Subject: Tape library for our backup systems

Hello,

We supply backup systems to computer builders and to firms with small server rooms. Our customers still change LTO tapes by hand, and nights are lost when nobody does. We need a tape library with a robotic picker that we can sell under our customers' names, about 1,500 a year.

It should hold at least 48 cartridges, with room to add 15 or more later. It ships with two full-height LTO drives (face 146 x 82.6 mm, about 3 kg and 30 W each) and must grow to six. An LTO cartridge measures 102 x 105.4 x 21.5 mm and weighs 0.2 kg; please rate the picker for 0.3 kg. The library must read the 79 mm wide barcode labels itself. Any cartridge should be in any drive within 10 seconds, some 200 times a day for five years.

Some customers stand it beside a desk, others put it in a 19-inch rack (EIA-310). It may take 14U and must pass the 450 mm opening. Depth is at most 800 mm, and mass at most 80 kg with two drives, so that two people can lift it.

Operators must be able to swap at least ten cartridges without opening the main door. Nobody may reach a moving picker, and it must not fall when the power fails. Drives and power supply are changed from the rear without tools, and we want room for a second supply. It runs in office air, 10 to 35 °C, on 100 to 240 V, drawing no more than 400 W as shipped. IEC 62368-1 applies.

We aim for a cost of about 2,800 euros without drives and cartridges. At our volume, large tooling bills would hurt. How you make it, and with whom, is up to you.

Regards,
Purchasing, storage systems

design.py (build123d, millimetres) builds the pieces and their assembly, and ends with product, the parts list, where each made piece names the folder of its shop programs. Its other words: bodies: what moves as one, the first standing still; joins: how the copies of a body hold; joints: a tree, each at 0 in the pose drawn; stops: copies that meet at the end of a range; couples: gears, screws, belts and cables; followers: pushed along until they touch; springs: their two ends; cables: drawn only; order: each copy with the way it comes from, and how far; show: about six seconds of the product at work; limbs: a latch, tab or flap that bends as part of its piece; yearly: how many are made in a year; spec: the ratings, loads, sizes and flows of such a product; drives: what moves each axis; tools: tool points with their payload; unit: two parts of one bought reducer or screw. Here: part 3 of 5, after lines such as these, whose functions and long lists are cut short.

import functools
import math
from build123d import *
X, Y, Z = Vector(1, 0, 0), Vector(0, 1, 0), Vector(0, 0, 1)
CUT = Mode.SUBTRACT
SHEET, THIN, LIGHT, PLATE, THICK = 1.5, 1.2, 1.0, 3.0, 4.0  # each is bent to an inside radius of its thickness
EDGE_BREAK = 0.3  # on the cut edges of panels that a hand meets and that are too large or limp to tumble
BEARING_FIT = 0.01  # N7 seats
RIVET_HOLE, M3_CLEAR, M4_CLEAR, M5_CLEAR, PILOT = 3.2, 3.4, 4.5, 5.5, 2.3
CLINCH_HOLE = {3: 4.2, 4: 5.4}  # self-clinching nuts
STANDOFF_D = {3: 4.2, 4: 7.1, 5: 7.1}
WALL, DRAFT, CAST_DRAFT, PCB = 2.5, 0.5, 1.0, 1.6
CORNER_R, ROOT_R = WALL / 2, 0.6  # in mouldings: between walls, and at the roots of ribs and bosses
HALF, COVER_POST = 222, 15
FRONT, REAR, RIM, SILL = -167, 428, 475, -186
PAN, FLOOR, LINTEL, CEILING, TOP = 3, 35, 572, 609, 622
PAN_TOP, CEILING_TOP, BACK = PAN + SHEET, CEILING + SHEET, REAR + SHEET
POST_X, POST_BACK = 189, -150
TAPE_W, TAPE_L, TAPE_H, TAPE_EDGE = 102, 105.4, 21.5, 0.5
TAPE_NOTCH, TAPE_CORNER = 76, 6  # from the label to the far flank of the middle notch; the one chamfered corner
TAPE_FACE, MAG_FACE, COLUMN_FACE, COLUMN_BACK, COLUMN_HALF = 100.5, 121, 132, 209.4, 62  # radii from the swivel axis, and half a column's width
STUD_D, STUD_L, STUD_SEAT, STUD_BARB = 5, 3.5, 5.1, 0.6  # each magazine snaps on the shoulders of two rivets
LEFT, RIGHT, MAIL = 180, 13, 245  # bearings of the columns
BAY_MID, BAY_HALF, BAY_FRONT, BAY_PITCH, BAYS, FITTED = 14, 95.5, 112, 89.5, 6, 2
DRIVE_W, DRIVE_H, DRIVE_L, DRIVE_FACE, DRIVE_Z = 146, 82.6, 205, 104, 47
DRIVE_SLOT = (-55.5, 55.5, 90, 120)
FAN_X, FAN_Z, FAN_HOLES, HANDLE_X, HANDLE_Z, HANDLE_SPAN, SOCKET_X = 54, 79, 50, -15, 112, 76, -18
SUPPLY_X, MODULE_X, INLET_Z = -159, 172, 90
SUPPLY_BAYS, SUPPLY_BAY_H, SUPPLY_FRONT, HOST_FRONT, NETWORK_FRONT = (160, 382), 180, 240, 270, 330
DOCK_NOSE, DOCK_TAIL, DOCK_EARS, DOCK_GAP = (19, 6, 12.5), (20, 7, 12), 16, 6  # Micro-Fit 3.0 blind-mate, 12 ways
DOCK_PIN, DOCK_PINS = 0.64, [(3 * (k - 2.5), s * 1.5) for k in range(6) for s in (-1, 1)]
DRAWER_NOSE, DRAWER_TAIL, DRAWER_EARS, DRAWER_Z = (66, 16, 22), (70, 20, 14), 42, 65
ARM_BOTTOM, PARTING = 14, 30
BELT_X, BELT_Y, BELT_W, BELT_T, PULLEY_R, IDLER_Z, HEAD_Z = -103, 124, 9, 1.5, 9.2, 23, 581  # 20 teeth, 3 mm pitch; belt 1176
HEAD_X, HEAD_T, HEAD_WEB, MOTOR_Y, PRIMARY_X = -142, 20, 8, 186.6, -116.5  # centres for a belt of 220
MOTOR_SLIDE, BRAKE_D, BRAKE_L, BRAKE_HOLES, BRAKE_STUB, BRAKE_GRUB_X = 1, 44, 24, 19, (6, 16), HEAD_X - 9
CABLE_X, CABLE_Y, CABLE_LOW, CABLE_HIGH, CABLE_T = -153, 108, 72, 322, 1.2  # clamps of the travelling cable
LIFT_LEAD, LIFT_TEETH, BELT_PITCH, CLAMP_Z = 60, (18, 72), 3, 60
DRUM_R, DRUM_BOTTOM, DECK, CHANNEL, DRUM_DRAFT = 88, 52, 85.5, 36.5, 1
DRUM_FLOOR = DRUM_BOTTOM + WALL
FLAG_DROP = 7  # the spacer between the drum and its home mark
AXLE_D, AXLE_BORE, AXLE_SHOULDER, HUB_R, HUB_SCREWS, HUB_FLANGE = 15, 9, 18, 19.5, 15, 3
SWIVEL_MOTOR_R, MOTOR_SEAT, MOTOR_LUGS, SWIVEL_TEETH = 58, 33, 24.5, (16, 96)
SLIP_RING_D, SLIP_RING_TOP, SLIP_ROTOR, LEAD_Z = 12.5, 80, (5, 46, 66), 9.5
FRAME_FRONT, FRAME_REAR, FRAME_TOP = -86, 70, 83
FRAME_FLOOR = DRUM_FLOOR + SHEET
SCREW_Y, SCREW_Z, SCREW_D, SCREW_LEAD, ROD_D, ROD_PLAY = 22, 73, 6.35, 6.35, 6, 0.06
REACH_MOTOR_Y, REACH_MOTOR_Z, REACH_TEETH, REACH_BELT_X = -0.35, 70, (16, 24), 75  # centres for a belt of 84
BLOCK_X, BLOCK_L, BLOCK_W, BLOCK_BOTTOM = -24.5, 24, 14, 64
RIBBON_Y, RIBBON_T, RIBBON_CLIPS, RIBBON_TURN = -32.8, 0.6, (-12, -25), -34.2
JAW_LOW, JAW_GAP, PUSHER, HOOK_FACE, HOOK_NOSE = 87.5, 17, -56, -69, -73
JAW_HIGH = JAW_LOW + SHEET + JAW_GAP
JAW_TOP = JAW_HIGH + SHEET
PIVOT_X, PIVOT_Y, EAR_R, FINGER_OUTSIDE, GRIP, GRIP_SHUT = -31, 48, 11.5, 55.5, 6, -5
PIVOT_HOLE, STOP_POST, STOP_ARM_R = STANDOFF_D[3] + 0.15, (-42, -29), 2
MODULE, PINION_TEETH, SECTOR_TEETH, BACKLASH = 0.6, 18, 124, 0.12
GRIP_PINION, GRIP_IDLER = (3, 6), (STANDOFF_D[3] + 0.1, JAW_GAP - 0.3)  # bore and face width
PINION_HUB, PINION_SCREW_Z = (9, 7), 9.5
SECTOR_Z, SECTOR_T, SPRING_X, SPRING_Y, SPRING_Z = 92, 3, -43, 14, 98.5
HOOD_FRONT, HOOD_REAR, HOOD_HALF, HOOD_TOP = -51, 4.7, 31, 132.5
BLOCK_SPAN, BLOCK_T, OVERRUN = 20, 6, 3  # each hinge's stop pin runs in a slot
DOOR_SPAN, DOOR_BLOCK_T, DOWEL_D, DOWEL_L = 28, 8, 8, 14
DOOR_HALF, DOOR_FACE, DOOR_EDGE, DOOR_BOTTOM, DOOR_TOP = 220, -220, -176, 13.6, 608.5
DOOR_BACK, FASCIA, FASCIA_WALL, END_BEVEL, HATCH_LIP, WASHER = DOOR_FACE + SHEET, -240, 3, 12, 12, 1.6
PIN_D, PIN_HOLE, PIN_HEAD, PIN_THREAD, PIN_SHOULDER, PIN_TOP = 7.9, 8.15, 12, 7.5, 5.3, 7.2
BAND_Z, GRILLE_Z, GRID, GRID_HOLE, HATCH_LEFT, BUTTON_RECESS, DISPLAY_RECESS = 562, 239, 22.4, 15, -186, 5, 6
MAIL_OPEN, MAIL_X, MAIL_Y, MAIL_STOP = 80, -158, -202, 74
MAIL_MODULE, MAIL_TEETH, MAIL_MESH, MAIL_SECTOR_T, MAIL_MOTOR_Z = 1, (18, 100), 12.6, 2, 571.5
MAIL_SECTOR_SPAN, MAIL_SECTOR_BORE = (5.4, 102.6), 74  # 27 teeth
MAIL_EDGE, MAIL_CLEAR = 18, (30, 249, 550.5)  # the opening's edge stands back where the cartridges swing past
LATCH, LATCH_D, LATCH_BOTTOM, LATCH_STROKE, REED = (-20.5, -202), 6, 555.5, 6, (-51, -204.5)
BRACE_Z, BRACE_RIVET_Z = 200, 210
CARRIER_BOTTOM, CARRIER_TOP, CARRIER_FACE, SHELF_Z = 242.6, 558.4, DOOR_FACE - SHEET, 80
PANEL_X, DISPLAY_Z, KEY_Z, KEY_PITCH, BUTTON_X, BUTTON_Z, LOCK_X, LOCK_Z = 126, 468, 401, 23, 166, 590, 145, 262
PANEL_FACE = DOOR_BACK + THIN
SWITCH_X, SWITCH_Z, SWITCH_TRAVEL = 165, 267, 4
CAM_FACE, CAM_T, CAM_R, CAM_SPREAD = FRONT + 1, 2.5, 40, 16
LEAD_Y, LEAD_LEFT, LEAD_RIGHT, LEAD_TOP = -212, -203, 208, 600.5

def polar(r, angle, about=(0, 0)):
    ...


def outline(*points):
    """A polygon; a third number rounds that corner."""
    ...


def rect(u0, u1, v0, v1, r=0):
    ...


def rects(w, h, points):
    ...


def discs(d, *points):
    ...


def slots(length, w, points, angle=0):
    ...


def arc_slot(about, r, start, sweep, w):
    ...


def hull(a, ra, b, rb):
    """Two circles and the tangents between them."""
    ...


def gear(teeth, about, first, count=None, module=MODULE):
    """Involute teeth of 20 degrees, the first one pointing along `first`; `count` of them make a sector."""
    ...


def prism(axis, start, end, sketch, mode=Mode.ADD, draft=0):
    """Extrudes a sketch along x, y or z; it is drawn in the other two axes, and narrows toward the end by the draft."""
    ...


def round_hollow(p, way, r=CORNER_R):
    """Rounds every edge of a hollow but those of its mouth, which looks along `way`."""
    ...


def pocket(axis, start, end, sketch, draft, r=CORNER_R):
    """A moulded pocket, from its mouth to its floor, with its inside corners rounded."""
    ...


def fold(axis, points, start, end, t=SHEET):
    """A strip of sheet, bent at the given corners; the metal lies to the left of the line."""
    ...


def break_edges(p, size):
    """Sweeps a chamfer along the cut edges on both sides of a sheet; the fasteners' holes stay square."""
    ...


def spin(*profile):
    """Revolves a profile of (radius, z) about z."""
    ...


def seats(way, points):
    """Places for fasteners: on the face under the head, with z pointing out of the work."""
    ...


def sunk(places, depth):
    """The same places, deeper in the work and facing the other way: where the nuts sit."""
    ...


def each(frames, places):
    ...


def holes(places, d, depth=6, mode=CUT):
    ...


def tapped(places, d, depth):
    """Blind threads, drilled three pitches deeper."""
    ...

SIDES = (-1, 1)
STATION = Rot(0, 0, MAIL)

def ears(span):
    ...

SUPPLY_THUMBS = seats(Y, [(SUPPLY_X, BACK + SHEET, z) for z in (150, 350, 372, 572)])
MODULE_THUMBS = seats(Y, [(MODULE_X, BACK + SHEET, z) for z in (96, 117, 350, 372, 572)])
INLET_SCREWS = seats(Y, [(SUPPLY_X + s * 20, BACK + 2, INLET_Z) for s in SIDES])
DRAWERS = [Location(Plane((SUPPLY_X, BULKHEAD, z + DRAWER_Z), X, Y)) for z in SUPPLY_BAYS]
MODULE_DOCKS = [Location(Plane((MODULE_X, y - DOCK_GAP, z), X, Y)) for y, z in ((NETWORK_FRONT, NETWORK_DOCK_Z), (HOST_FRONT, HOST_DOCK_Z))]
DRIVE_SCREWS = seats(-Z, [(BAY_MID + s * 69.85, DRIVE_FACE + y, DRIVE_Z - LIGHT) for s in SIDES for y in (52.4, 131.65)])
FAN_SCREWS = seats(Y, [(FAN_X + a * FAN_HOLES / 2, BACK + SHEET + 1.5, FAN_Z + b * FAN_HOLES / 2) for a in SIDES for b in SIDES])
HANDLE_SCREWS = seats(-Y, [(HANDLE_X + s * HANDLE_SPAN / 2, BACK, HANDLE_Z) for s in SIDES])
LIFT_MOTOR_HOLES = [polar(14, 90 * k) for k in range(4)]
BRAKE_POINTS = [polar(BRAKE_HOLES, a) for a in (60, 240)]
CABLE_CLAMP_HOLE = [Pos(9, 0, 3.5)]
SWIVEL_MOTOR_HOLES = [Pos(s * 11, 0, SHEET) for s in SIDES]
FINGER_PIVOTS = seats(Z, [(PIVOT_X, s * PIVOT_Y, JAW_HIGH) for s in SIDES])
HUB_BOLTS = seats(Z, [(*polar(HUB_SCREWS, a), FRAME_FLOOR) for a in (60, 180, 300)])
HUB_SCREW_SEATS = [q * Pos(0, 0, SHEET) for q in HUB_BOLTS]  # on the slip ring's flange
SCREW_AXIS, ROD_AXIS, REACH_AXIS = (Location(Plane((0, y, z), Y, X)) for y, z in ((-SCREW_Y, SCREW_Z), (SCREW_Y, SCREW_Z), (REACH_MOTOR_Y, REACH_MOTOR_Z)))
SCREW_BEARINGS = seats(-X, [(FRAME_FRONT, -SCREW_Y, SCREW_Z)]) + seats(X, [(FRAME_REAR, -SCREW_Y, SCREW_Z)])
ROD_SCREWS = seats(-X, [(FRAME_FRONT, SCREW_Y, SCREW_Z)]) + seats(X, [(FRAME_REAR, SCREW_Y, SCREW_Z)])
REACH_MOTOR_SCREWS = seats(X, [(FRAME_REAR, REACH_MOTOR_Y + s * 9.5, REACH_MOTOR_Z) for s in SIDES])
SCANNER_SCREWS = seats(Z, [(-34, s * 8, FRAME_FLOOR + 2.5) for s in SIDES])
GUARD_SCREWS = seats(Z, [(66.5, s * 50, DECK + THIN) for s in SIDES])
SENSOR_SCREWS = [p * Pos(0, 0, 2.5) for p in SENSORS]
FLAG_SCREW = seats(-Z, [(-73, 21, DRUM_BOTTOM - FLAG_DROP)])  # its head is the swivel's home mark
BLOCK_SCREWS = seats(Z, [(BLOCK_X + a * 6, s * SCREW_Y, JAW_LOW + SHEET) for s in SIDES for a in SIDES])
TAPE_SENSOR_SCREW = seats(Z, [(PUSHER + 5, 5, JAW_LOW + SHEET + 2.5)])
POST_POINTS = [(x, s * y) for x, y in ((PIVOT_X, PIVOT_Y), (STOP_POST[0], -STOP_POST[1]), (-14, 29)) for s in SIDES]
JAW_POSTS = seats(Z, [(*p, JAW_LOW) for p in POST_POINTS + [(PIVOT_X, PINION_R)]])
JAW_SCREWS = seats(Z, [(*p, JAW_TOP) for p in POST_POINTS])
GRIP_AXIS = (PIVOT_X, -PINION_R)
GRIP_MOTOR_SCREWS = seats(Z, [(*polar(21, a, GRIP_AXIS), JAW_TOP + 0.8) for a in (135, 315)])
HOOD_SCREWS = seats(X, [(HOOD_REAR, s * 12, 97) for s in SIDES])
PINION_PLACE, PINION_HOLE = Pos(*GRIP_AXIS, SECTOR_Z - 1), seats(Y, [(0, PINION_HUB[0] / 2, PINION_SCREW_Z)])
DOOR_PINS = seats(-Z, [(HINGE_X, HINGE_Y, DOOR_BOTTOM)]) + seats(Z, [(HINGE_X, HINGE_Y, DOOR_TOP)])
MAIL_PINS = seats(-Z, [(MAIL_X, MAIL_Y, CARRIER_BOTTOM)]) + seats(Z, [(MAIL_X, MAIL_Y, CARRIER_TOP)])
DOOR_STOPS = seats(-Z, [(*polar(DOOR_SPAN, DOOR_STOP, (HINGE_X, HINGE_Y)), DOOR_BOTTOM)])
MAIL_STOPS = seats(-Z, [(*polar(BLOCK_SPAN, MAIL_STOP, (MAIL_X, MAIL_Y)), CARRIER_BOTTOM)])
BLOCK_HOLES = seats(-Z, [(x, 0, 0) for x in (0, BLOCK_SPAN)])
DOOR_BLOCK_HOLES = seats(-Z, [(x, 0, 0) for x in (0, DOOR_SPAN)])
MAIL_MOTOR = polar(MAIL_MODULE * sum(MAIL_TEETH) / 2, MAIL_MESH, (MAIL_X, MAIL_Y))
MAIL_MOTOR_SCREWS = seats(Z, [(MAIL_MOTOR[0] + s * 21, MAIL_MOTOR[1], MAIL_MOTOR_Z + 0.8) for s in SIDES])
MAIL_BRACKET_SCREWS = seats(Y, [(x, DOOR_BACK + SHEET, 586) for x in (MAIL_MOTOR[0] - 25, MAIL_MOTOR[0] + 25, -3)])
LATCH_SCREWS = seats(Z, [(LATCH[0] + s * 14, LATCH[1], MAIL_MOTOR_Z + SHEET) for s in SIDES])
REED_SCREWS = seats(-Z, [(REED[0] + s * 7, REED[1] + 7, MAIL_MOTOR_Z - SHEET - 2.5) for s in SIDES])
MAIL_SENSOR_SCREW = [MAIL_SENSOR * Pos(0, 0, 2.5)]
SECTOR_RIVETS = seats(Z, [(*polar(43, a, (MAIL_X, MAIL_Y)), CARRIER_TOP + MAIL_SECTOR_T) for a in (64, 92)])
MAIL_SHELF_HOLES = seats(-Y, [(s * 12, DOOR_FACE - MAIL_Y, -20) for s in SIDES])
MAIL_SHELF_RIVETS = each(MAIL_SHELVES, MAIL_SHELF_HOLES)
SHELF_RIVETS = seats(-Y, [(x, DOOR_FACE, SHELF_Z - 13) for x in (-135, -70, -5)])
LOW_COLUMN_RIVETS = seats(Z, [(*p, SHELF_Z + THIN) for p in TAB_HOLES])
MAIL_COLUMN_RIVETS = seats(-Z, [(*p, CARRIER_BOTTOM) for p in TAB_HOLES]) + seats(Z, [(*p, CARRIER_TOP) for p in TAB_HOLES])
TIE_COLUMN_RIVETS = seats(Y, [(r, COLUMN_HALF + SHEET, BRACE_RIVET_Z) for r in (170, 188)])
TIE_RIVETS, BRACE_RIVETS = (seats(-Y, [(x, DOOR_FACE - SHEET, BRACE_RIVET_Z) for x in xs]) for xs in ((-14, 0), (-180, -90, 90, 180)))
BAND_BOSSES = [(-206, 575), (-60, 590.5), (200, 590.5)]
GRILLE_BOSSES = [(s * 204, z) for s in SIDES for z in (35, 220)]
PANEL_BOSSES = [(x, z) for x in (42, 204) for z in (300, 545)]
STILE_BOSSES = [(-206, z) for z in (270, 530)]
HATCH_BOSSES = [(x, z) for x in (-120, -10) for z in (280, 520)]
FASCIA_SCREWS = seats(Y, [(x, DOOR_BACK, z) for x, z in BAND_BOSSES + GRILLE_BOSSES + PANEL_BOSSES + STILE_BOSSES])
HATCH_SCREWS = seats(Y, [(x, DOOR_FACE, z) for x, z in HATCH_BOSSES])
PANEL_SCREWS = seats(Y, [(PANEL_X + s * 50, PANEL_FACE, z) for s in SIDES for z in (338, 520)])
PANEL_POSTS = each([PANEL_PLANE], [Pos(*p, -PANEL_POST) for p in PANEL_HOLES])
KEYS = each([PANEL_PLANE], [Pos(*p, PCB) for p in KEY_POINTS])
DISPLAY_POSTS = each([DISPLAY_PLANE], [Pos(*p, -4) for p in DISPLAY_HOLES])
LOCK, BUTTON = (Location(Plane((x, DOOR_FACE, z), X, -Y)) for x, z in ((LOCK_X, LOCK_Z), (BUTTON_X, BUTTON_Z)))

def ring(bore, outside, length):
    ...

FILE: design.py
# ---------------------------------------------------------------- reach and grip


def make_reach_frame():
    with BuildPart() as p:
        fold("y", [(FRAME_FRONT, FRAME_TOP), (FRAME_FRONT, DRUM_FLOOR), (FRAME_REAR, DRUM_FLOOR), (FRAME_REAR, FRAME_TOP)], -30, 30)
        holes(SCREW_BEARINGS, 9 - BEARING_FIT)
        seat = slots(11.2, 10.2, [(REACH_MOTOR_Y, REACH_MOTOR_Z)]) + slots(4.4, M3_CLEAR, [(q.position.Y, q.position.Z) for q in REACH_MOTOR_SCREWS])
        prism("x", FRAME_REAR - SHEET, FRAME_REAR, seat, CUT)  # the motor slides to tension its belt
        holes(seats(Z, [(0, 0, FRAME_FLOOR)]), AXLE_D + 0.2)
        holes(ROD_SCREWS + HUB_BOLTS, M3_CLEAR)
        holes(SCANNER_SCREWS + SENSOR_SCREWS[2:] + FLAG_SCREW, CLINCH_HOLE[3], FLAG_DROP + 5)
    return p.part


def make_guide_rod():
    front, rear = FRAME_FRONT + SHEET, FRAME_REAR - SHEET
    with BuildPart() as p:
        prism("z", front, rear, discs(ROD_D - ROD_PLAY))
        chamfer(p.edges().filter_by(GeomType.CIRCLE), 0.4)
        tapped(seats(-Z, [(0, 0, front)]) + seats(Z, [(0, 0, rear)]), 3, 6)
    return p.part


def block(y):
    prism("x", BLOCK_X - BLOCK_L / 2, BLOCK_X + BLOCK_L / 2, rect(y - BLOCK_W / 2, y + BLOCK_W / 2, BLOCK_BOTTOM, JAW_LOW))
    tapped([q * Pos(0, 0, -SHEET) for q in BLOCK_SCREWS], 3, 7.5)


def make_slide_block():
    with BuildPart() as p:
        block(SCREW_Y)
        holes([ROD_AXIS], ROD_D, 50)
    return p.part


def make_belt_guard():
    with BuildSketch() as s:
        Circle(DRUM_R - 1)
        add(outline((61, -55, 3), (100, -55), (100, 55), (61, 55, 3), (61, 39, 4), (FRAME_REAR, 33, 6), (FRAME_REAR, -33, 6), (61, -39, 4)), mode=Mode.INTERSECT)
    with BuildPart() as p:
        prism("z", DECK, DECK + THIN, s.sketch)
        holes(GUARD_SCREWS, M3_CLEAR)
    return p.part


def jaw_plan(rear):
    tip = PIVOT_Y + EAR_R
    half = [(PUSHER, 33, 3), (PIVOT_X - EAR_R - 3, 33, 2), (PIVOT_X - EAR_R + 1, tip, 9), (PIVOT_X + EAR_R - 2, tip, 9), (-9.5, 33, 3), (-9.5, 27, 1), (rear, 27)]
    return outline(*half, *((x, -y, *r) for x, y, *r in half[::-1]))


def make_lower_gripper_plate():
    with BuildPart() as p:
        prism("z", JAW_LOW, JAW_LOW + SHEET, jaw_plan(0))
        prism("z", JAW_LOW, JAW_LOW + SHEET, rects(2.6, 5.2, [(RIBBON_TURN, RIBBON_Y)]), CUT)
        holes(sunk(JAW_POSTS, 0), STANDOFF_D[3])
        holes(BLOCK_SCREWS, M3_CLEAR)
        holes(TAPE_SENSOR_SCREW, PILOT)
    return p.part


def make_upper_gripper_plate():
    back = HOOD_REAR - THIN
    with BuildPart() as p:
        prism("z", JAW_HIGH, JAW_TOP, jaw_plan(back - 3))
        fold("y", [(back, 92), (back, JAW_TOP), (-5, JAW_TOP)], -18, 18)
        prism("z", JAW_HIGH, JAW_TOP, discs(10.2, GRIP_AXIS), CUT)
        holes(JAW_SCREWS, M3_CLEAR)
        holes(GRIP_MOTOR_SCREWS + HOOD_SCREWS, CLINCH_HOLE[3], 4)
    return p.part


def make_gripper_hood():
    y, seam, bend = HOOD_HALF, -5, 2 * THIN
    with BuildPart() as p:
        fold("x", [(y, JAW_TOP + 0.5), (y, HOOD_TOP), (-y, HOOD_TOP), (-y, JAW_TOP + 0.5)], HOOD_FRONT, HOOD_REAR - bend, THIN)
        prism("y", -y, y, outline((seam - 0.4, 100), (10, 100), (10, 128), (HOOD_REAR - bend, 128), (seam - 0.4, 121)), CUT)
        prism("y", -y, y, rect(HOOD_FRONT - 1, HOOD_FRONT + 3, 100, JAW_TOP + 3.5) - discs(6, (HOOD_FRONT + 3, JAW_TOP + 3.5)), CUT)
        prism("y", -y, y, rects(9, 6, [(x, JAW_TOP + 0.5) for x, _ in POST_POINTS[2::2]]), CUT)
        fold("y", [(HOOD_REAR, 120), (HOOD_REAR, HOOD_TOP), (-10, HOOD_TOP)], bend - y, y - bend, THIN)
        fold("z", [(seam, -y), (HOOD_REAR, -y), (HOOD_REAR, y), (seam, y)], JAW_LOW + 2, 120.5, THIN)
        prism("z", HOOD_TOP - THIN, HOOD_TOP, discs(13, (-29, -3)) + discs(3, (-46, 23)), CUT)
        prism("x", HOOD_REAR - THIN, HOOD_REAR, rect(-27.5, -21, JAW_LOW, 96, 1), CUT)  # lets the ribbon in
        holes(HOOD_SCREWS, M3_CLEAR)
    return p.part


def finger_moulding(side):
    """The hook enters the side notch of an LTO cartridge. Shut empty, its nose stands square, fits a drive's mouth and pushes the cartridge home.
    The tail is a toothed sector, and an arm beside it shuts on a post."""
    pivot, gap = (PIVOT_X, -PIVOT_Y), 360 / SECTOR_TEETH
    nose = lambda y: (HOOK_NOSE + (y + 48.8) * math.tan(math.radians(GRIP_SHUT)), y)
    blade = outline((-22, -50.5), (-22, -53.5), (-50, -FINGER_OUTSIDE), (-71, -FINGER_OUTSIDE), nose(-54), nose(-52), (-50, -52))
    reach, bearing = math.dist(pivot, STOP_POST), math.atan2(STOP_POST[1] - pivot[1], STOP_POST[0] - pivot[0])
    stop = polar(reach, math.degrees(bearing + math.asin((STOP_ARM_R + STANDOFF_D[3] / 2) / reach)) - GRIP_SHUT, pivot)
    hook = outline((HOOK_FACE, -53), (HOOK_FACE, -48.8), nose(-48.8), nose(-53))
    with BuildPart() as p:
        for plan in (blade, discs(9.6, pivot)):
            prism("z", SECTOR_Z, JAW_HIGH - 0.3, plan, draft=2 * DRAFT)
            prism("z", SECTOR_Z, JAW_LOW + SHEET, plan)
        prism("z", JAW_LOW + SHEET, SECTOR_Z + 1.5, hook)
        prism("z", SECTOR_Z, SECTOR_Z + SECTOR_T, gear(SECTOR_TEETH, pivot, 90 - (4 if side < 0 else 4.5) * gap, 8 if side < 0 else 9))
        prism("z", SECTOR_Z, SECTOR_Z + SECTOR_T, hull((SPRING_X, -SPRING_Y), 2.5, (PIVOT_X - 1, -24), 3.5), draft=2 * DRAFT)
        prism("z", SECTOR_Z, SECTOR_Z + SECTOR_T, hull(pivot, STOP_ARM_R, stop, STOP_ARM_R))
        prism("z", SECTOR_Z + SECTOR_T, SPRING_Z + 3.5, discs(3.1, (SPRING_X, -SPRING_Y)), draft=2 * DRAFT)
        prism("z", JAW_HIGH, SECTOR_Z, discs(4, pivot), CUT, 2 * DRAFT)
        prism("z", SECTOR_Z, JAW_LOW, discs(3.5, pivot), CUT)
        if side > 0:
            mirror(about=Plane.XZ, mode=Mode.REPLACE)
    return p.part


def finger(side):
    with BuildPart() as p:
        add(finger_moulding(side))
        holes(FINGER_PIVOTS, PIVOT_HOLE, JAW_GAP + 1)
    return p.part


def make_near_finger():
    return finger(-1)


def make_far_finger():
    return finger(1)


def pinion(bore, length):
    with BuildPart() as p:
        prism("z", 0, length, gear(PINION_TEETH, (0, 0), 0))
        prism("z", 0, length, discs(bore), CUT)
    return p.part


def make_grip_pinion():
    bore, face = GRIP_PINION
    with BuildPart() as p:
        add(pinion(bore, face))
        prism("z", face, face + PINION_HUB[1], discs(PINION_HUB[0]) - discs(bore))
        holes(PINION_HOLE, 3, PINION_HUB[0])
    return p.part


def make_grip_idler():
    return pinion(*GRIP_IDLER)


# ---------------------------------------------------------------- door


def make_door_panel(edge_break=EDGE_BREAK):
    x = DOOR_HALF
    with BuildPart() as p:
        fold("z", [(-x, DOOR_EDGE), (-x, DOOR_FACE), (x, DOOR_FACE), (x, DOOR_EDGE)], DOOR_BOTTOM + 3, DOOR_TOP - 3)
        fold("x", [(DOOR_EDGE, DOOR_TOP), (DOOR_FACE, DOOR_TOP), (DOOR_FACE, DOOR_BOTTOM), (DOOR_EDGE, DOOR_BOTTOM)], 3 - x, x - 3)
        prism("z", DOOR_BOTTOM, DOOR_BOTTOM + SHEET, rect(175, 205, DOOR_EDGE - 5, FRONT, 3))  # shuts on the floor's front edge
        prism("y", DOOR_FACE, DOOR_BACK, rect(-195, MAIL_EDGE, GRILLE_Z - 1.5, BAND_Z - 1, 2) + rect(0, *MAIL_CLEAR, 2), CUT)
        prism("y", DOOR_FACE, DOOR_BACK, rect(PANEL_X - 61, PANEL_X + 61, 345, 513, 2), CUT)
        prism("y", DOOR_FACE, DOOR_BACK, slots(80, 6, [(PANEL_X, 70 + 16 * k) for k in range(9)]), CUT)
        for place, d in ((LOCK, 19.3), (BUTTON, 26)):
            holes([place], d)
        holes(MAIL_SHELF_RIVETS + SHELF_RIVETS + TIE_RIVETS + BRACE_RIVETS, RIVET_HOLE)
        holes(FASCIA_SCREWS, M3_CLEAR)
        holes(PANEL_SCREWS + MAIL_BRACKET_SCREWS, PILOT)
        holes(DOOR_PINS[1:], STANDOFF_D[5])
        holes(DOOR_PINS[:1] + DOOR_STOPS, DOWEL_D + 0.1)
        break_edges(p, edge_break)
    return p.part


def make_hinge_pin():
    """Its shoulder seats on the leaf at z = 0."""
    r, head, tip = PIN_D / 2, PIN_HEAD / 2, -PIN_THREAD
    with BuildPart() as p:
        spin((0, tip), (2, tip), (2.5, tip + 0.5), (2.5, -1.5), (1.9, -1.5), (1.9, 0), (r - 0.3, 0), (r, 0.3), (r, PIN_SHOULDER), (head, PIN_SHOULDER), (head, PIN_TOP), (0, PIN_TOP))
        prism("z", PIN_TOP - 1.2, PIN_TOP, rects(PIN_HEAD + 2, 1.5, [(0, 0)]), CUT)
    return p.part


def make_hinge_block():
    """Takes the threads of the mail station's lower pin and stop pin."""
    with BuildPart() as p:
        prism("z", 0, BLOCK_T, slots(BLOCK_SPAN + 17, 17, [(BLOCK_SPAN / 2, 0)]))
        holes(BLOCK_HOLES, 5, BLOCK_T)
    return p.part

def make_door_block():
    """Welded into the door's foot; its two dowels are the lower pivot and the stop."""
    with BuildPart() as p:
        prism("z", 0, DOOR_BLOCK_T, slots(DOOR_SPAN + 17, 17, [(DOOR_SPAN / 2, 0)]))
        holes(DOOR_BLOCK_HOLES, DOWEL_D - 0.02, DOOR_BLOCK_T)
    return p.part


def make_door_brace():
    """Stiffens the door's skin behind the lower grille, where the low column's head is tied to it."""
    with BuildPart() as p:
        fold("x", [(DOOR_FACE - 15, BRACE_Z), (DOOR_FACE, BRACE_Z), (DOOR_FACE, BRACE_RIVET_Z + 7)], -195, 195)
        holes(TIE_RIVETS + BRACE_RIVETS, RIVET_HOLE)
    return p.part


def make_column_tie():
    """Holds the low column's head to the door."""
    side = lambda r: polar(COLUMN_HALF, MAIL + 90, polar(r, MAIL))
    corner = side((DOOR_BACK - side(0)[1]) / math.sin(math.radians(MAIL)))
    with BuildPart() as p:
        fold("z", [side(162), corner, (8, DOOR_BACK)], BRACE_RIVET_Z - 9, BRACE_RIVET_Z + 9)
        holes(TIE_RIVETS + each([STATION], TIE_COLUMN_RIVETS), RIVET_HOLE)
    return p.part


def mail_sector_blank():
    hinge, (first, last), outside = (MAIL_X, MAIL_Y), MAIL_SECTOR_SPAN, MAIL_MODULE * (MAIL_TEETH[1] + 2)
    wedge = outline(hinge, *(polar(outside, a, hinge) for a in (first, (first + last) / 2, last)))
    with BuildPart() as p:
        prism("z", CARRIER_TOP, CARRIER_TOP + MAIL_SECTOR_T, (discs(outside, hinge) - discs(MAIL_SECTOR_BORE, hinge)) & wedge)
        holes(SECTOR_RIVETS, RIVET_HOLE)
    return p.part


def make_mail_sector():
    with BuildPart() as p:
        add(mail_sector_blank())
        prism("z", CARRIER_TOP, CARRIER_TOP + MAIL_SECTOR_T, gear(MAIL_TEETH[1], (MAIL_X, MAIL_Y), 0, module=MAIL_MODULE), Mode.INTERSECT)
    return p.part


def make_mail_bracket():
    """Slides on its slots to set the mesh."""
    x, low = MAIL_MOTOR[0], MAIL_MOTOR_Z - SHEET
    with BuildPart() as p:
        fold("x", [(DOOR_BACK, 593), (DOOR_BACK, low), (FRONT - 4, low)], x - 31, LATCH[0] + 24)
        prism("z", low, MAIL_MOTOR_Z, discs(LATCH_D + 1, LATCH), CUT)
        prism("y", DOOR_BACK, DOOR_BACK + SHEET, rects(10, 14, [BAND_BOSSES[1]]), CUT)
        holes(LATCH_SCREWS + REED_SCREWS, PILOT)
        prism("z", low, MAIL_MOTOR_Z, discs(21, MAIL_MOTOR), CUT)
        prism("y", DOOR_BACK, DOOR_BACK + SHEET, slots(6, M3_CLEAR, [(q.position.X, q.position.Z) for q in MAIL_BRACKET_SCREWS]), CUT)
        holes(MAIL_MOTOR_SCREWS + MAIL_SENSOR_SCREW, CLINCH_HOLE[3])
    return p.part


def make_mail_shelf():
    back = DOOR_BACK - MAIL_Y
    with BuildPart() as p:
        fold("x", [(28, 0), (back, 0), (back, -28)], -22, 29, PLATE)
        prism("z", -PLATE, 0, discs(PIN_HOLE), CUT)
        prism("z", -PLATE, 0, arc_slot((0, 0), BLOCK_SPAN, MAIL_STOP + OVERRUN, -MAIL_OPEN - OVERRUN, PIN_HOLE), CUT)
        holes(MAIL_SHELF_HOLES, RIVET_HOLE)
    return p.part


STATION_EDGE = [(*polar(COLUMN_HALF, MAIL + s * 90, polar(COLUMN_FACE, MAIL)), 2) for s in SIDES]


def make_mail_carrier(edge_break=EDGE_BREAK):
    face = CARRIER_FACE
    with BuildPart() as p:
        fold("x", [(face + 8, CARRIER_TOP), (face, CARRIER_TOP), (face, CARRIER_BOTTOM), (face + 8, CARRIER_BOTTOM)], -180, 10)
        for z in (CARRIER_BOTTOM, CARRIER_TOP - SHEET):
            prism("z", z, z + SHEET, outline((-180, face + 4), (-180, -185, 5), (-170, -146, 5), *STATION_EDGE, (10, -170, 5), (10, face + 4)))
        prism("y", face, DOOR_FACE, rect(0, 28, CARRIER_BOTTOM + 3, CARRIER_TOP - 3, 2))
        prism("z", CARRIER_TOP - SHEET, CARRIER_TOP, slots(LATCH_D + 3.5, LATCH_D + 0.6, [LATCH]), CUT)
        holes(each([STATION], MAIL_COLUMN_RIVETS) + SECTOR_RIVETS, RIVET_HOLE)
        holes(HATCH_SCREWS, M3_CLEAR)
        holes(MAIL_PINS[1:], STANDOFF_D[5])
        holes(MAIL_PINS[:1] + MAIL_STOPS, 5.2)
        break_edges(p, edge_break)
    return p.part


def make_door_shelf():
    with BuildPart() as p:
        fold("x", [(DOOR_BACK + 8, SHELF_Z), (DOOR_BACK, SHELF_Z), (DOOR_BACK, SHELF_Z - 22)], -150, 10)
        prism("z", SHELF_Z - SHEET, SHELF_Z, outline((-150, DOOR_BACK + 4), (-150, -165, 5), *STATION_EDGE, (10, -170, 5), (10, DOOR_BACK + 4)))
        holes(SHELF_RIVETS + each([STATION], LOW_COLUMN_RIVETS), RIVET_HOLE)
    return p.part


def make_panel_plate(edge_break=EDGE_BREAK):
    with BuildPart() as p:
        prism("y", DOOR_BACK, PANEL_FACE, rect(PANEL_X - 68, PANEL_X + 68, 332, 526, 3))
        prism("y", DOOR_BACK, PANEL_FACE, slots(64, 8, [(PANEL_X, 423)]), CUT)
        holes(PANEL_SCREWS, M3_CLEAR)
        holes(sunk(PANEL_POSTS + DISPLAY_POSTS, 0), STANDOFF_D[3])
        break_edges(p, edge_break)
    return p.part


def fascia(x0, x1, z0, z1, bosses, bevel=0):
    """A shallow shell on the door's face, with bosses for screws from inside. A bevelled end stands out over the door's free edge."""
    end, inset = x1 + bevel, WALL * math.sqrt(2)
    corner = lambda x: outline((x - 2, FASCIA - 2), (x + 22, FASCIA - 2), (x + 22, FASCIA + 22))
    with BuildPart() as hollow:
        prism("y", DOOR_FACE, FASCIA + FASCIA_WALL, rect(x0 + WALL, end - WALL, z0 + WALL, z1 - WALL), draft=2 * DRAFT)
        if bevel:
            prism("z", z0, z1, corner(x1 - inset), CUT)
        round_hollow(hollow, Y)
    with BuildPart() as shell:
        prism("y", DOOR_FACE, FASCIA, rect(x0, end, z0, z1, 3), draft=2 * DRAFT)
        if bevel:
            prism("z", z0, z1, corner(x1), CUT)
        add(hollow.part, mode=CUT)
        prism("y", FASCIA + FASCIA_WALL, DOOR_FACE, discs(5.8, *bosses), draft=DRAFT)
        fillet(shell.edges(Select.LAST).group_by(Axis.Y)[0], ROOT_R)
        prism("y", DOOR_FACE, FASCIA + FASCIA_WALL, discs(PILOT + 0.1, *bosses), CUT, DRAFT)
    return shell.part


def recess(p, x0, x1, z0, z1, depth):
    add(pocket("y", FASCIA + FASCIA_WALL, FASCIA + depth + WALL, rect(x0 - WALL, x1 + WALL, z0 - WALL, z1 + WALL), 4 * DRAFT, WALL))
    fillet(p.edges(Select.LAST).group_by(Axis.Y)[0], CORNER_R)
    add(pocket("y", FASCIA, FASCIA + depth, rect(x0, x1, z0, z1), 4 * DRAFT), mode=CUT)


def grid(x0, z0, columns, rows):
    prism("y", FASCIA, FASCIA + FASCIA_WALL, rects(GRID_HOLE, GRID_HOLE, [(x0 + i * GRID, z0 + k * GRID) for i in range(columns) for k in range(rows)]), CUT)


def make_top_band():
    with BuildPart() as p:
        add(fascia(-DOOR_HALF, DOOR_HALF, BAND_Z, 619, BAND_BOSSES, END_BEVEL))
        grid(-188, 590.5 - GRID / 2, 15, 2)
        recess(p, BUTTON_X - 17, BUTTON_X + 17, BUTTON_Z - 17, BUTTON_Z + 17, BUTTON_RECESS)
        prism("y", FASCIA, DOOR_FACE, discs(16.2, (BUTTON_X, BUTTON_Z)), CUT)
    return p.part


def make_lower_grille():
    with BuildPart() as p:
        add(fascia(-DOOR_HALF, DOOR_HALF, DOOR_BOTTOM, GRILLE_Z, GRILLE_BOSSES, END_BEVEL))
        grid(-8.5 * GRID, 33, 18, 9)
    return p.part


def make_panel_fascia():
    with BuildPart() as p:
        add(fascia(31, DOOR_HALF, GRILLE_Z + 0.5, BAND_Z - 0.5, PANEL_BOSSES))
        recess(p, PANEL_X - 58, PANEL_X + 58, DISPLAY_Z - 42, DISPLAY_Z + 42, DISPLAY_RECESS)
        prism("y", FASCIA, DOOR_FACE, rects(92, 56, [(PANEL_X, DISPLAY_Z)]), CUT)
        prism("y", FASCIA, FASCIA + FASCIA_WALL, rects(7.8, 17.8, [(q.position.X, KEY_Z) for q in KEYS]), CUT)
        floor = FASCIA + DISPLAY_RECESS
        prism("y", floor, floor + 2, rects(95, 59, [(PANEL_X, DISPLAY_Z)]), CUT, 45)
        prism("y", FASCIA, FASCIA + 0.6, rects(1.5, 15, [(q.position.X, KEY_Z + 18.5) for q in KEYS]), CUT)  # a groove leads from each key to the display
        prism("y", floor, floor + 0.6, rects(1.5, 12, [(q.position.X, DISPLAY_Z - 34) for q in KEYS]), CUT)
        prism("y", FASCIA, FASCIA + FASCIA_WALL, discs(23, (LOCK_X, LOCK_Z)), CUT)
    return p.part


def make_stile():
    with BuildPart() as p:
        add(fascia(-DOOR_HALF, -192, GRILLE_Z + 0.5, BAND_Z - 0.5, STILE_BOSSES))
    return p.part


def make_mail_hatch():
    left, right, low, high, radius, crown, lip = HATCH_LEFT, 28, 242, 559, 400, (-68, -244), -242
    centre, lean = (crown[0], crown[1] + radius), (CARRIER_FACE - lip) * math.tan(math.radians(2 * DRAFT))

    def skin(inset):
        """The bowed face with the lip along its free edge, so far under the outside."""
        x = right - HATCH_LIP + inset
        with BuildSketch() as plan:
            add(discs(2 * (radius - inset), centre))
            add(outline((x, CARRIER_FACE), (x + lean, lip + inset), (right + 1, lip + inset), (right + 1, CARRIER_FACE)))
            fillet(plan.vertices().sort_by_distance((x, lip))[1], CORNER_R + inset)
        prism("y", CARRIER_FACE, -250, rect(left + inset, right - inset, low + inset, high - inset), draft=2 * DRAFT)
        prism("z", low, high, plan.sketch, Mode.INTERSECT)

    with BuildPart() as inside:
        skin(WALL)
        round_hollow(inside, Y)
    with BuildPart() as bosses:
        prism("y", CARRIER_FACE, -250, discs(5.5, *HATCH_BOSSES), draft=-DRAFT)
        prism("z", low, high, discs(2 * (radius - 1), centre), Mode.INTERSECT)
    with BuildPart() as p:
        skin(0)
        add(inside.part, mode=CUT)
        add(bosses.part)
        fillet(p.edges(Select.NEW), ROOT_R)
        prism("y", CARRIER_FACE, CARRIER_FACE - 15.5, discs(PILOT + 0.1, *HATCH_BOSSES), CUT, DRAFT)
    return p.part


# ---------------------------------------------------------------- bought parts, to their catalogue sizes


def screw(d, length, head_d, head_h, drive="cross"):
    with BuildPart() as p:
        crown = head_d * (0.45 if drive == "socket" else 0.28)
        spin((0, -length), (d / 2 - 0.35, -length), (d / 2, 0.35 - length), (d / 2, 0), (head_d / 2, 0), (head_d / 2, head_h * 0.45), (crown, head_h), (0, head_h))
        with BuildSketch() as key:
            if drive == "cross":
                Rectangle(d, d / 5)
                Rectangle(d / 5, d)
            else:
                RegularPolygon(0.36 * d, 6)
        prism("z", head_h / 2, head_h, key.sketch, CUT)
    return p.part


@functools.cache
def make_pan_screw(d, length):
    return screw(d, length, *{3: (5.6, 2.4), 4: (8, 3.1)}[d])


@functools.cache
def make_tapping_screw(length):
    return screw(2.9, length, 5.5, 2.4)


def make_button_screw(d, length):
    return screw(d, length, 1.9 * d, 0.55 * d, "hex")


def make_hex_bolt():
    with BuildPart() as p:
        with BuildSketch():
            RegularPolygon(3.5, 6, major_radius=False)
        extrude(amount=2.8)
        spin((0, -8), (1.55, -8), (2, -7.5), (2, 0), (0, 0))
    return p.part


def make_countersunk_screw():
    with BuildPart() as p:
        spin((0, -8), (1.5, -8), (1.5, -1.86), (3.36, 0), (0, 0))
    return p.part


def make_set_screw(length, d=3):
    with BuildPart() as p:
        spin((0, -length), (d / 2 - 0.35, -length), (d / 2, 0.35 - length), (d / 2, 0), (0, 0))
    return p.part


def make_thumbscrew():
    with BuildPart() as p:
        spin((0, -7), (2, -7), (2, 0), (4.5, 0), (4.5, 4), (5.5, 4), (5.5, 10, 1), (0, 10))
        prism("z", 8.5, 10, rects(12, 1.2, [(0, 0)]), CUT)
    return p.part


@functools.cache
def make_rivet(grip):
    with BuildPart() as p:
        spin((0, -grip - 1.8), (1.4, -grip - 1.4), (2.6, -grip), (1.5, -grip), (1.5, 0), (2.6, 0), (1.4, 1.4), (0, 1.8))
    return p.part


def make_magazine_stud():
    """A shoulder rivet, set in the column's side."""
    end = -THIN - STUD_L
    with BuildPart() as p:
        spin((0, end), (STUD_D / 2 - 0.4, end), (STUD_D / 2, end + 0.4), (STUD_D / 2, -THIN), (1.5, -THIN), (1.5, 0), (2.6, 0), (1.4, 1.4), (0, 1.8))
    return p.part


@functools.cache
def make_clinch_nut(d):
    body, high = {3: (6.3, 1.5), 4: (7.9, 2)}[d]
    with BuildPart() as p:
        spin((d / 2, -0.9), (CLINCH_HOLE[d] / 2, -0.9), (CLINCH_HOLE[d] / 2, 0), (body / 2, 0), (body / 2, high), (d / 2, high))
    return p.part


def make_standoff(d, length):
    return ring(d, STANDOFF_D[d], length)


def make_pin(d, length):
    with BuildPart() as p:
        prism("z", 0, length, discs(d))
        chamfer(p.edges().filter_by(GeomType.CIRCLE), 0.3)
    return p.part


def make_nut(d, flats, high):
    with BuildPart() as p:
        with BuildSketch():
            RegularPolygon(flats / 2, 6, major_radius=False)
            Circle(d / 2, mode=CUT)
        extrude(amount=high)
    return p.part


def make_cover_spacer():
    with BuildPart() as p:
        with BuildSketch():
            RegularPolygon(3.5, 6, major_radius=False)
        extrude(amount=COVER_POST)
        spin((0, -6), (1.6, -6), (2, -5.6), (2, 0), (0, 0))
        holes([Pos(0, 0, COVER_POST)], 4, 8)
    return p.part


def make_e_clip():
    with BuildPart() as p:
        prism("z", 0, 0.6, discs(7) - discs(3.2) - outline((-1.35, 0), (1.35, 0), (1.35, 2), (2.2, 4), (-2.2, 4), (-1.35, 2)))
    return p.part


def make_foot():
    with BuildPart() as p:
        spin((0, -PAN), (8.4, -PAN), (10, 0), (0, 0))
    return p.part


def make_edge_grommet(length, w):
    with BuildPart() as p:
        prism("z", -SHEET, 0, slots(length, w, [(0, 0)]))
        for z in (0, -SHEET - 1):
            prism("z", z, z + 1, slots(length + 3, w + 3, [(0, 0)]))
        prism("z", -SHEET - 1, 1, slots(length - 1.6, w - 1.6, [(0, 0)]), CUT)
    return p.part


def make_door_clip():
    with BuildPart() as p:
        prism("x", -6, 6, outline((-4, 0), (4, 0), (4, 10.5, 3), (-4, 10.5, 3)) - discs(5.2, (0, LEAD_Y - DOOR_BACK)))
    return p.part


def make_lead_clip():
    eye = ARM_BOTTOM - LEAD_Z
    with BuildPart() as p:
        prism("x", -5, 5, outline((-4, 0), (4, 0), (4, eye + 3, 3), (-4, eye + 3, 3)) - discs(4.1, (0, eye)))
    return p.part


def make_ribbon_clip():
    with BuildPart() as p:
        prism("x", -4, 4, rect(-2.6, 2.6, 0, 2.4) - rects(4.4, 0.7, [(0, 1.2)]))
    return p.part


def make_cable_clamp():
    with BuildPart() as p:
        prism("y", -5, 5, rect(-7, 13, 0, 3.5) - rect(-4.7, 4.7, 0, CABLE_T))
        holes(CABLE_CLAMP_HOLE, 3.2)
    return p.part


def socket(nose, tail, span):
    """Its ears lie on the panel at z = 0, and its nose points to the module."""
    with BuildPart() as p:
        prism("z", 0, SHEET, rect(-span - 4, span + 4, -tail[1] / 2 - 1.5, tail[1] / 2 + 1.5, 2))
        prism("z", -tail[2], 0, rects(*tail[:2], [(0, 0)]))
        prism("z", 0, nose[2], rects(*nose[:2], [(0, 0)]))
        holes(ears(span), RIVET_HOLE)
    return p.part


def make_dock_socket():
    with BuildPart() as p:
        add(socket(DOCK_NOSE, DOCK_TAIL, DOCK_EARS))
        prism("z", DOCK_NOSE[2] - 7, DOCK_NOSE[2], rects(DOCK_PIN, DOCK_PIN, DOCK_PINS), CUT)
    return p.part


def make_supply_socket():
    return socket(DRAWER_NOSE, DRAWER_TAIL, DRAWER_EARS)


def make_dock_plug():
    """Its funnel takes up the sled's play."""
    w, h = DOCK_NOSE[0] + 0.2, DOCK_NOSE[1] + 0.2
    with BuildPart() as p:
        prism("z", 0, 10, rects(w + 5.8, h + 4.8, [(0, 0)]))
        prism("z", 2, 10, rects(w, h, [(0, 0)]), CUT)
        prism("z", 10, 7.5, rects(w + 3.6, h + 3.6, [(0, 0)]), CUT, 40)
        prism("z", 2, 7.5, rects(DOCK_PIN, DOCK_PIN, DOCK_PINS))
    return p.part


def make_lock_nut():
    with BuildPart() as p:
        spin((AXLE_D / 2, -5), (10.5, -5), (10.5, -0.6), (8.8, -0.6), (8.8, 0), (AXLE_D / 2, 0))
        prism("z", -5, 0, rects(3, 3, [(-10.5, 0), (10.5, 0)]), CUT)
    return p.part


def make_flanged_bearing():
    with BuildPart() as p:
        spin((3, -3), (4.5, -3), (4.5, 0), (5.15, 0), (5.15, 1), (3, 1))
    return p.part


def make_cartridge():
    """The label face is x = 0."""
    half = TAPE_W / 2
    with BuildPart() as p:
        prism("z", 0, TAPE_H, outline((0, -half, 2), (TAPE_L, -half, 3), (TAPE_L, half - TAPE_CORNER), (TAPE_L - TAPE_CORNER, half), (0, half, 2)))
        fillet(p.edges() - p.edges().filter_by(Axis.Z), TAPE_EDGE)
        prism("z", 0, 9, rects(7, 6, [(14.5, -half), (14.5, half)]), CUT)  # notches for the picker
        for s in SIDES:
            x = TAPE_NOTCH
            prism("z", 4.5, 17, outline((x - 8, s * half), (x - 6, s * (half - 2)), (x - 2, s * (half - 2)), (x, s * half)), CUT)  # middle notches, by which magazines hold it
        prism("z", 12, TAPE_H - 1.5, rects(0.9, 1, [(4 + 2.2 * k, s * half) for k in range(7) for s in SIDES]), CUT)
        prism("x", 0, 0.4, rect(-46, 33, 2.2, TAPE_H - 2.2, 1.5), CUT)  # label field
        prism("x", 0, 1.5, rect(37, 46, 5.5, 16), CUT)  # write-protect slider
        prism("z", 0, 1.5, discs(44, (52, 0)), CUT)
    return p.part


def make_tape_drive():
    left = BAY_MID - DRIVE_W / 2
    with BuildPart() as p:
        prism("y", DRIVE_FACE, DRIVE_FACE + DRIVE_L, rect(left, left + DRIVE_W, DRIVE_Z, DRIVE_Z + DRIVE_H))
        prism("y", DRIVE_FACE, DRIVE_FACE + 115, rect(*DRIVE_SLOT), CUT)
        prism("y", DRIVE_FACE, DRIVE_FACE + 1.5, rects(10, 14, [(2, 65)]) + rects(16, 8, [(50, 56)]), CUT)  # display and eject button
        prism("y", DRIVE_FACE, DRIVE_FACE + 1.5, rects(12, 1.6, [(x, z) for x in (-43, -28, -13, 24, 74) for z in (52, 58, 64)] + [(x, 64) for x in (40, 57)]), CUT)
        holes(DRIVE_SCREWS, 3, 8)
    return p.part


def make_drive_deck():
    with BuildPart() as p:
        prism("z", DRIVE_SLOT[2], DRIVE_SLOT[2] + 0.5, rect(-44, 46, DRIVE_FACE + 4, DRIVE_FACE + 112, 6))
        prism("z", DRIVE_SLOT[2], DRIVE_SLOT[2] + 1.5, discs(44, (0, DRIVE_FACE + 58)))
        prism("z", DRIVE_SLOT[2] + 0.7, DRIVE_SLOT[2] + 1.5, discs(32, (0, DRIVE_FACE + 58)) - discs(14, (0, DRIVE_FACE + 58)), CUT)
    return p.part


def make_eject_button():
    with BuildPart() as p:
        prism("y", DRIVE_FACE - 1, DRIVE_FACE + 1.5, rects(15.6, 7.6, [(50, 56)]))
    return p.part


def make_fan():
    with BuildPart() as p:
        prism("y", BACK - 20, BACK, rect(FAN_X - 30, FAN_X + 30, FAN_Z - 30, FAN_Z + 30, 4))
        prism("y", BACK - 20, BACK, discs(57, (FAN_X, FAN_Z)) - discs(26, (FAN_X, FAN_Z)), CUT)
        for k in range(7):
            prism("y", BACK - 14, BACK - 6, outline(*(polar(r, 360 * k / 7 + a, (FAN_X, FAN_Z)) for r, a in ((12, 0), (29.5, 10), (29.5, 36), (12, 30)))))
        holes(FAN_SCREWS, 3, 14)
    return p.part


def make_fan_guard():
    face, centre = BACK + SHEET, (FAN_X, FAN_Z)
    with BuildPart() as p:
        for d in (20, 32, 44, 56):
            prism("y", face + 1, face + 2.5, discs(d + 1.5, centre) - discs(d - 1.5, centre))
        for q in FAN_SCREWS:
            eye = (q.position.X, q.position.Z)
            prism("y", face, face + 1.5, hull(centre, 0.75, eye, 0.8) + discs(7, eye))
        holes(FAN_SCREWS, M3_CLEAR)
    return p.part


def bow(start, end, out=28, d=6):
    """A bow handle on the rear face, between two (x, z)."""
    face = BACK + SHEET
    with BuildLine() as path:
        FilletPolyline((start[0], face, start[1]), (start[0], face + out, start[1]), (end[0], face + out, end[1]), (end[0], face, end[1]), radius=8)
    sweep((Plane.XZ.offset(-face) * discs(d, start)).faces(), path.wire())


def make_handle():
    with BuildPart() as p:
        bow(*((q.position.X, q.position.Z) for q in HANDLE_SCREWS))
        holes(HANDLE_SCREWS, 3, 10)
    return p.part


def make_scsi_socket():
    with BuildPart() as p:
        prism("z", -10, 0, rects(64, 11, [(0, 0)]))
        prism("z", 0, 6, outline((-24, 4, 1.5), (24, 4, 1.5), (22.5, -4, 1.5), (-22.5, -4, 1.5)))
        prism("z", 2, 6, rects(42, 4, [(0, 0)]), CUT)
        holes([Pos(s * 28.5) for s in SIDES], 3, 8)
    return p.part


def rear_module(x, half, low, high, margins, front, thumbs, dock, nose):
    prism("y", BACK, BACK + SHEET, rect(x - half, x + half, low, high, 2))
    prism("y", front, BACK, rect(x - half + 11, x + half - 11, low + margins[0], high - margins[1]))
    extrude((dock * rects(nose[0] + 0.2, nose[1] + 0.2, [(0, 0)])).faces(), nose[2] + 1, mode=CUT)  # its plug
    holes(thumbs, M4_CLEAR)


def make_power_supply():
    with BuildPart() as p:
        rear_module(SUPPLY_X, 49, 140, 360, (21.5, 22), SUPPLY_FRONT, SUPPLY_THUMBS[:2], DRAWERS[0], DRAWER_NOSE)
        prism("y", BACK - 8, BACK + SHEET, rects(4, 12, [(SUPPLY_X + 12 + 7 * i, 250 + 15 * k) for i in range(-3, 4) for k in range(-2, 3) if math.hypot(7 * i, 15 * k) < 32]), CUT)
        heads = [(SUPPLY_X + s * 25, z) for s in SIDES for z in (174, 317)]  # countersunk screws
        prism("y", BACK + 1, BACK + SHEET, discs(6.5, *heads) - discs(5.5, *heads) + rects(3, 0.8, heads) + rects(0.8, 3, heads), CUT)
        prism("y", BACK, BACK + 3, discs(4, (SUPPLY_X + 10, 318)))  # lamp
        bow((SUPPLY_X, 200), (SUPPLY_X, 300))
    return p.part


def make_host_interface():
    with BuildPart() as p:
        rear_module(MODULE_X, 36, 362, 582, (23, 23), HOST_FRONT, MODULE_THUMBS[3:], MODULE_DOCKS[1], DOCK_NOSE)
        prism("y", BACK, BACK + 7, rects(9, 48, [(MODULE_X, 430), (MODULE_X, 510)]))
    return p.part


def make_network_module():
    with BuildPart() as p:
        rear_module(MODULE_X, 36, 45, 105, (5, 20), NETWORK_FRONT, MODULE_THUMBS[:1], MODULE_DOCKS[0], DOCK_NOSE)
        prism("y", BACK - 12, BACK + SHEET, rects(14, 12, [(MODULE_X + 14, 66)]) + rects(18, 9, [(MODULE_X - 10, 66)]), CUT)
        prism("y", BACK, BACK + 2.5, discs(3, (MODULE_X + 4, 54)))  # lamp
    return p.part


def make_mains_inlet():
    with BuildPart() as p:
        prism("y", BACK, BACK + 2, rect(SUPPLY_X - 25, SUPPLY_X + 25, INLET_Z - 28, INLET_Z + 28, 4))
        prism("y", BACK - 40, BACK, rects(28, 48, [(SUPPLY_X, INLET_Z)]))
        prism("y", BACK - 15, BACK + 2, rects(24, 17, [(SUPPLY_X, INLET_Z - 12)]), CUT)  # IEC 60320 C14
        prism("y", BACK + 2, BACK + 5, rects(17, 10, [(SUPPLY_X, INLET_Z + 15)]))
        holes(INLET_SCREWS, M3_CLEAR)
    return p.part


def make_interlock():
    y, at = POST_BACK, [(SWITCH_X, SWITCH_Z)]
    with BuildPart() as p:
        prism("y", y - 2, y, rects(15, 42, at))
        prism("y", y, y + 28, rects(12, 37, at))
        prism("y", y - 2, y + 8 + SWITCH_TRAVEL, rect(SWITCH_X - 3.6, SWITCH_X + 3.6, SWITCH_Z - 15.1, SWITCH_Z + 12.1), CUT)
        for s in SIDES:
            prism("x", SWITCH_X - 4, SWITCH_X + 4, outline((y + SHEET, SWITCH_Z + s * 18), (y + SHEET, SWITCH_Z + s * 19.2), (y + 14, SWITCH_Z + s * 18)))
            prism("x", SWITCH_X - 6, SWITCH_X + 6, rect(y + 0.5, y + 13, SWITCH_Z + s * 16, SWITCH_Z + s * 17.6), CUT)
    return p.part


def make_interlock_plunger():
    """The lock's cam comes down its ramp and presses it in by the cam's thickness."""
    z = SWITCH_Z
    with BuildPart() as p:
        prism("x", SWITCH_X - 3.5, SWITCH_X + 3.5, outline((POST_BACK + 8, z + 12), (CAM_FACE + 6.5, z + 12), (CAM_FACE, z), (CAM_FACE, z - 10), (CAM_FACE + 4, z - 15), (POST_BACK + 8, z - 15)))
    return p.part


def make_home_sensor():
    with BuildPart() as p:
        prism("z", 0, 2.5, rect(-4, 13, -4, 4))
        prism("z", 0, 6, rect(5, 13, -4, 4))
        prism("z", 0, 2.5, discs(3.2), CUT)
    return p.part


def make_lift_sensor():
    """The carriage's vane comes down between its towers."""
    with BuildPart() as p:
        prism("z", 0, 2.5, rect(-4, 13, -4, 4))
        prism("x", 5, 13, rect(-6.5, 6.5, 0, 12) - rect(-2.5, 2.5, 2.5, 12))
        prism("z", 0, 2.5, discs(3.2), CUT)
    return p.part


def make_tape_sensor():
    """Looks at the label of the cartridge between the fingers."""
    low = JAW_LOW + SHEET
    with BuildPart() as p:
        prism("z", low, low + 2.5, rect(PUSHER + 1, PUSHER + 8, -8.5, 8.5))
        prism("z", low, low + 6, rect(PUSHER + 1, PUSHER + 7, -8.5, 1))
        holes(TAPE_SENSOR_SCREW, 3.2)
    return p.part


def make_slip_ring():
    with BuildPart() as p:
        for q in HUB_BOLTS:
            prism("z", FRAME_FLOOR, FRAME_FLOOR + SHEET, hull((0, 0), 8.5, (q.position.X, q.position.Y), 3.5))
        prism("z", FRAME_FLOOR, SLIP_RING_TOP, discs(SLIP_RING_D))
        prism("z", FRAME_FLOOR, SLIP_ROTOR[2], discs(SLIP_ROTOR[0] + 0.06), CUT)
        holes(HUB_SCREW_SEATS, 3.2)
    return p.part


def make_mail_latch():
    z = MAIL_MOTOR_Z
    with BuildPart() as p:
        prism("z", z, z + 25, rects(20, 16, [LATCH]))
        prism("z", z, z + SHEET, rects(36, 10, [LATCH]))
        prism("z", z, z + 20, discs(LATCH_D + 0.06, LATCH), CUT)
        holes(LATCH_SCREWS, 3.2)
    return p.part


def make_mail_switch():
    (x, y), z = REED, MAIL_MOTOR_Z - SHEET
    with BuildPart() as p:
        prism("z", z, z - 6, rect(x - 11.5, x + 11.5, y - 3.5, y + 3.5, 1))
        prism("z", z, z - 2.5, rect(x - 11.5, x + 11.5, y, y + 10.5, 1))
        holes(REED_SCREWS, 3.2)
    return p.part


def pulley(r, width, at, bore, hub=None, set_screw=None, lip=1.2):
    prism("z", at - width / 2, at + width / 2, discs(2 * r))
    for s in SIDES:
        prism("z", at + s * width / 2, at + s * (width / 2 + 0.6), discs(2 * (r + lip)))
    if hub:
        prism("z", hub[1], hub[2], discs(hub[0]))
    prism("z", at - 30, at + 30, discs(bore), CUT)
    if set_screw is not None:
        holes(seats(Y, [(0, 40, set_screw)]), 3, 39.3)


def gt2(teeth):
    """Outside radius of a pulley of 2 mm pitch."""
    return teeth / math.pi - 0.254


def make_lift_pulley():
    with BuildPart() as p:
        pulley(PULLEY_R, BELT_W + 1, BELT_X, 8, (15, BELT_X - 8, BELT_X + 14), BELT_X + 10)
    return p.part


def make_lift_wheel():
    with BuildPart() as p:
        pulley(gt2(LIFT_TEETH[1]), 7, PRIMARY_X, 8, (12, HEAD_X + HEAD_T, BELT_X - 8), PRIMARY_X)
    return p.part


def make_lift_pinion():
    with BuildPart() as p:
        pulley(gt2(LIFT_TEETH[0]), 7, PRIMARY_X, 5, (14, PRIMARY_X - 11.5, PRIMARY_X - 4), PRIMARY_X - 8)
    return p.part


def make_idler_wheel():
    with BuildPart() as p:
        pulley(PULLEY_R, BELT_W + 1, BELT_X, 8.1)
    return p.part


def make_swivel_pinion():
    with BuildPart() as p:
        pulley(gt2(SWIVEL_TEETH[0]), 6.8, 45, 5, (13, 35, 41.2), 38)
    return p.part


def make_swivel_wheel():
    with BuildPart() as p:
        pulley(gt2(SWIVEL_TEETH[1]), 6.8, 45, AXLE_SHOULDER)
        holes(HUB_BOLTS, 3, 20)
    return p.part


def make_reach_pinion():
    with BuildPart() as p:
        pulley(gt2(REACH_TEETH[0]), 6.8, REACH_BELT_X, 3, set_screw=REACH_BELT_X, lip=0.9)
    return p.part


def make_screw_pulley():
    with BuildPart() as p:
        pulley(gt2(REACH_TEETH[1]), 6.4, REACH_BELT_X, 4, (5.6, FRAME_REAR + 1, REACH_BELT_X), REACH_BELT_X, lip=0.9)
    return p.part


def make_belt(axis, at, width, t, a, ra, b, rb):
    with BuildPart() as p:
        prism(axis, at - width / 2, at + width / 2, hull(a, ra + t, b, rb + t) - hull(a, ra, b, rb))
    return p.part


def make_motor_shaft(d, start, end, flat=None):
    with BuildPart() as p:
        prism("z", start, end, discs(d))
        if flat is not None:
            prism("y", d / 2 - 0.5, d, rect(-d, d, flat, end), CUT)
    return p.part


def make_lift_motor():
    with BuildPart() as p:
        spin((0, HEAD_X - 76), (17, HEAD_X - 76), (17, HEAD_X - 64), (20, HEAD_X - 64), (20, HEAD_X), (7.95, HEAD_X), (7.95, HEAD_X + 2), (2.53, HEAD_X + 2), (2.53, HEAD_X - 12), (0, HEAD_X - 12))
        holes([Pos(*q, HEAD_X) for q in LIFT_MOTOR_HOLES], 3, 6)
    return p.part


def make_lift_brake():
    r, back, bore = BRAKE_D / 2, HEAD_X - BRAKE_L, HEAD_X - 2 - BRAKE_STUB[1]
    with BuildPart() as p:
        spin((0, back), (r, back), (r, HEAD_X - 7), (r - 1, HEAD_X - 7), (r - 1, HEAD_X - 3), (r, HEAD_X - 3), (r, HEAD_X), (6.03, HEAD_X), (6.03, bore), (0, bore))
        prism("z", back, HEAD_X, discs(3.2, *BRAKE_POINTS), CUT)
    return p.part


def make_brake_hub():
    d, length = BRAKE_STUB
    with BuildPart() as p:
        prism("z", HEAD_X - 1 - length, HEAD_X - 2, discs(12) - discs(d))
        holes(seats(Y, [(0, 6, BRAKE_GRUB_X)]), 3, 6)
    return p.part

def make_swivel_motor():
    with BuildPart() as p:
        spin((0, -26), (18, -26), (18, 0), (6, 0), (6, SHEET), (2.53, SHEET), (2.53, -10), (0, -10))
        holes(SWIVEL_MOTOR_HOLES, 3, 7.5)
    return p.part


def make_reach_motor():
    face = FRAME_REAR - SHEET
    with BuildPart() as p:
        prism("z", face - 42, face, discs(28) & rects(30, 23, [(0, 0)]))
        prism("z", face - 53, face - 42, discs(21))  # encoder
        prism("z", face, FRAME_REAR, discs(10))
        holes([Pos(0, 0, FRAME_REAR)], 3.06, 10)
        holes([Pos(s * 9.5, 0, face) for s in SIDES], 3, 6)
    return p.part


def make_grip_motor():
    with BuildPart() as p:
        prism("z", JAW_TOP, JAW_TOP + 22, discs(35, GRIP_AXIS))
        fillet(p.edges().group_by(Axis.Z)[-1], 1.5)
        for q in GRIP_MOTOR_SCREWS:
            prism("z", JAW_TOP, JAW_TOP + 0.8, hull(GRIP_AXIS, 12, (q.position.X, q.position.Y), 3.5))
        prism("z", JAW_HIGH, JAW_TOP + 23, discs(10, GRIP_AXIS))
        holes(seats(-Z, [(*GRIP_AXIS, JAW_HIGH)]), 3.06, 10)
        holes(GRIP_MOTOR_SCREWS, 3.2)
    return p.part
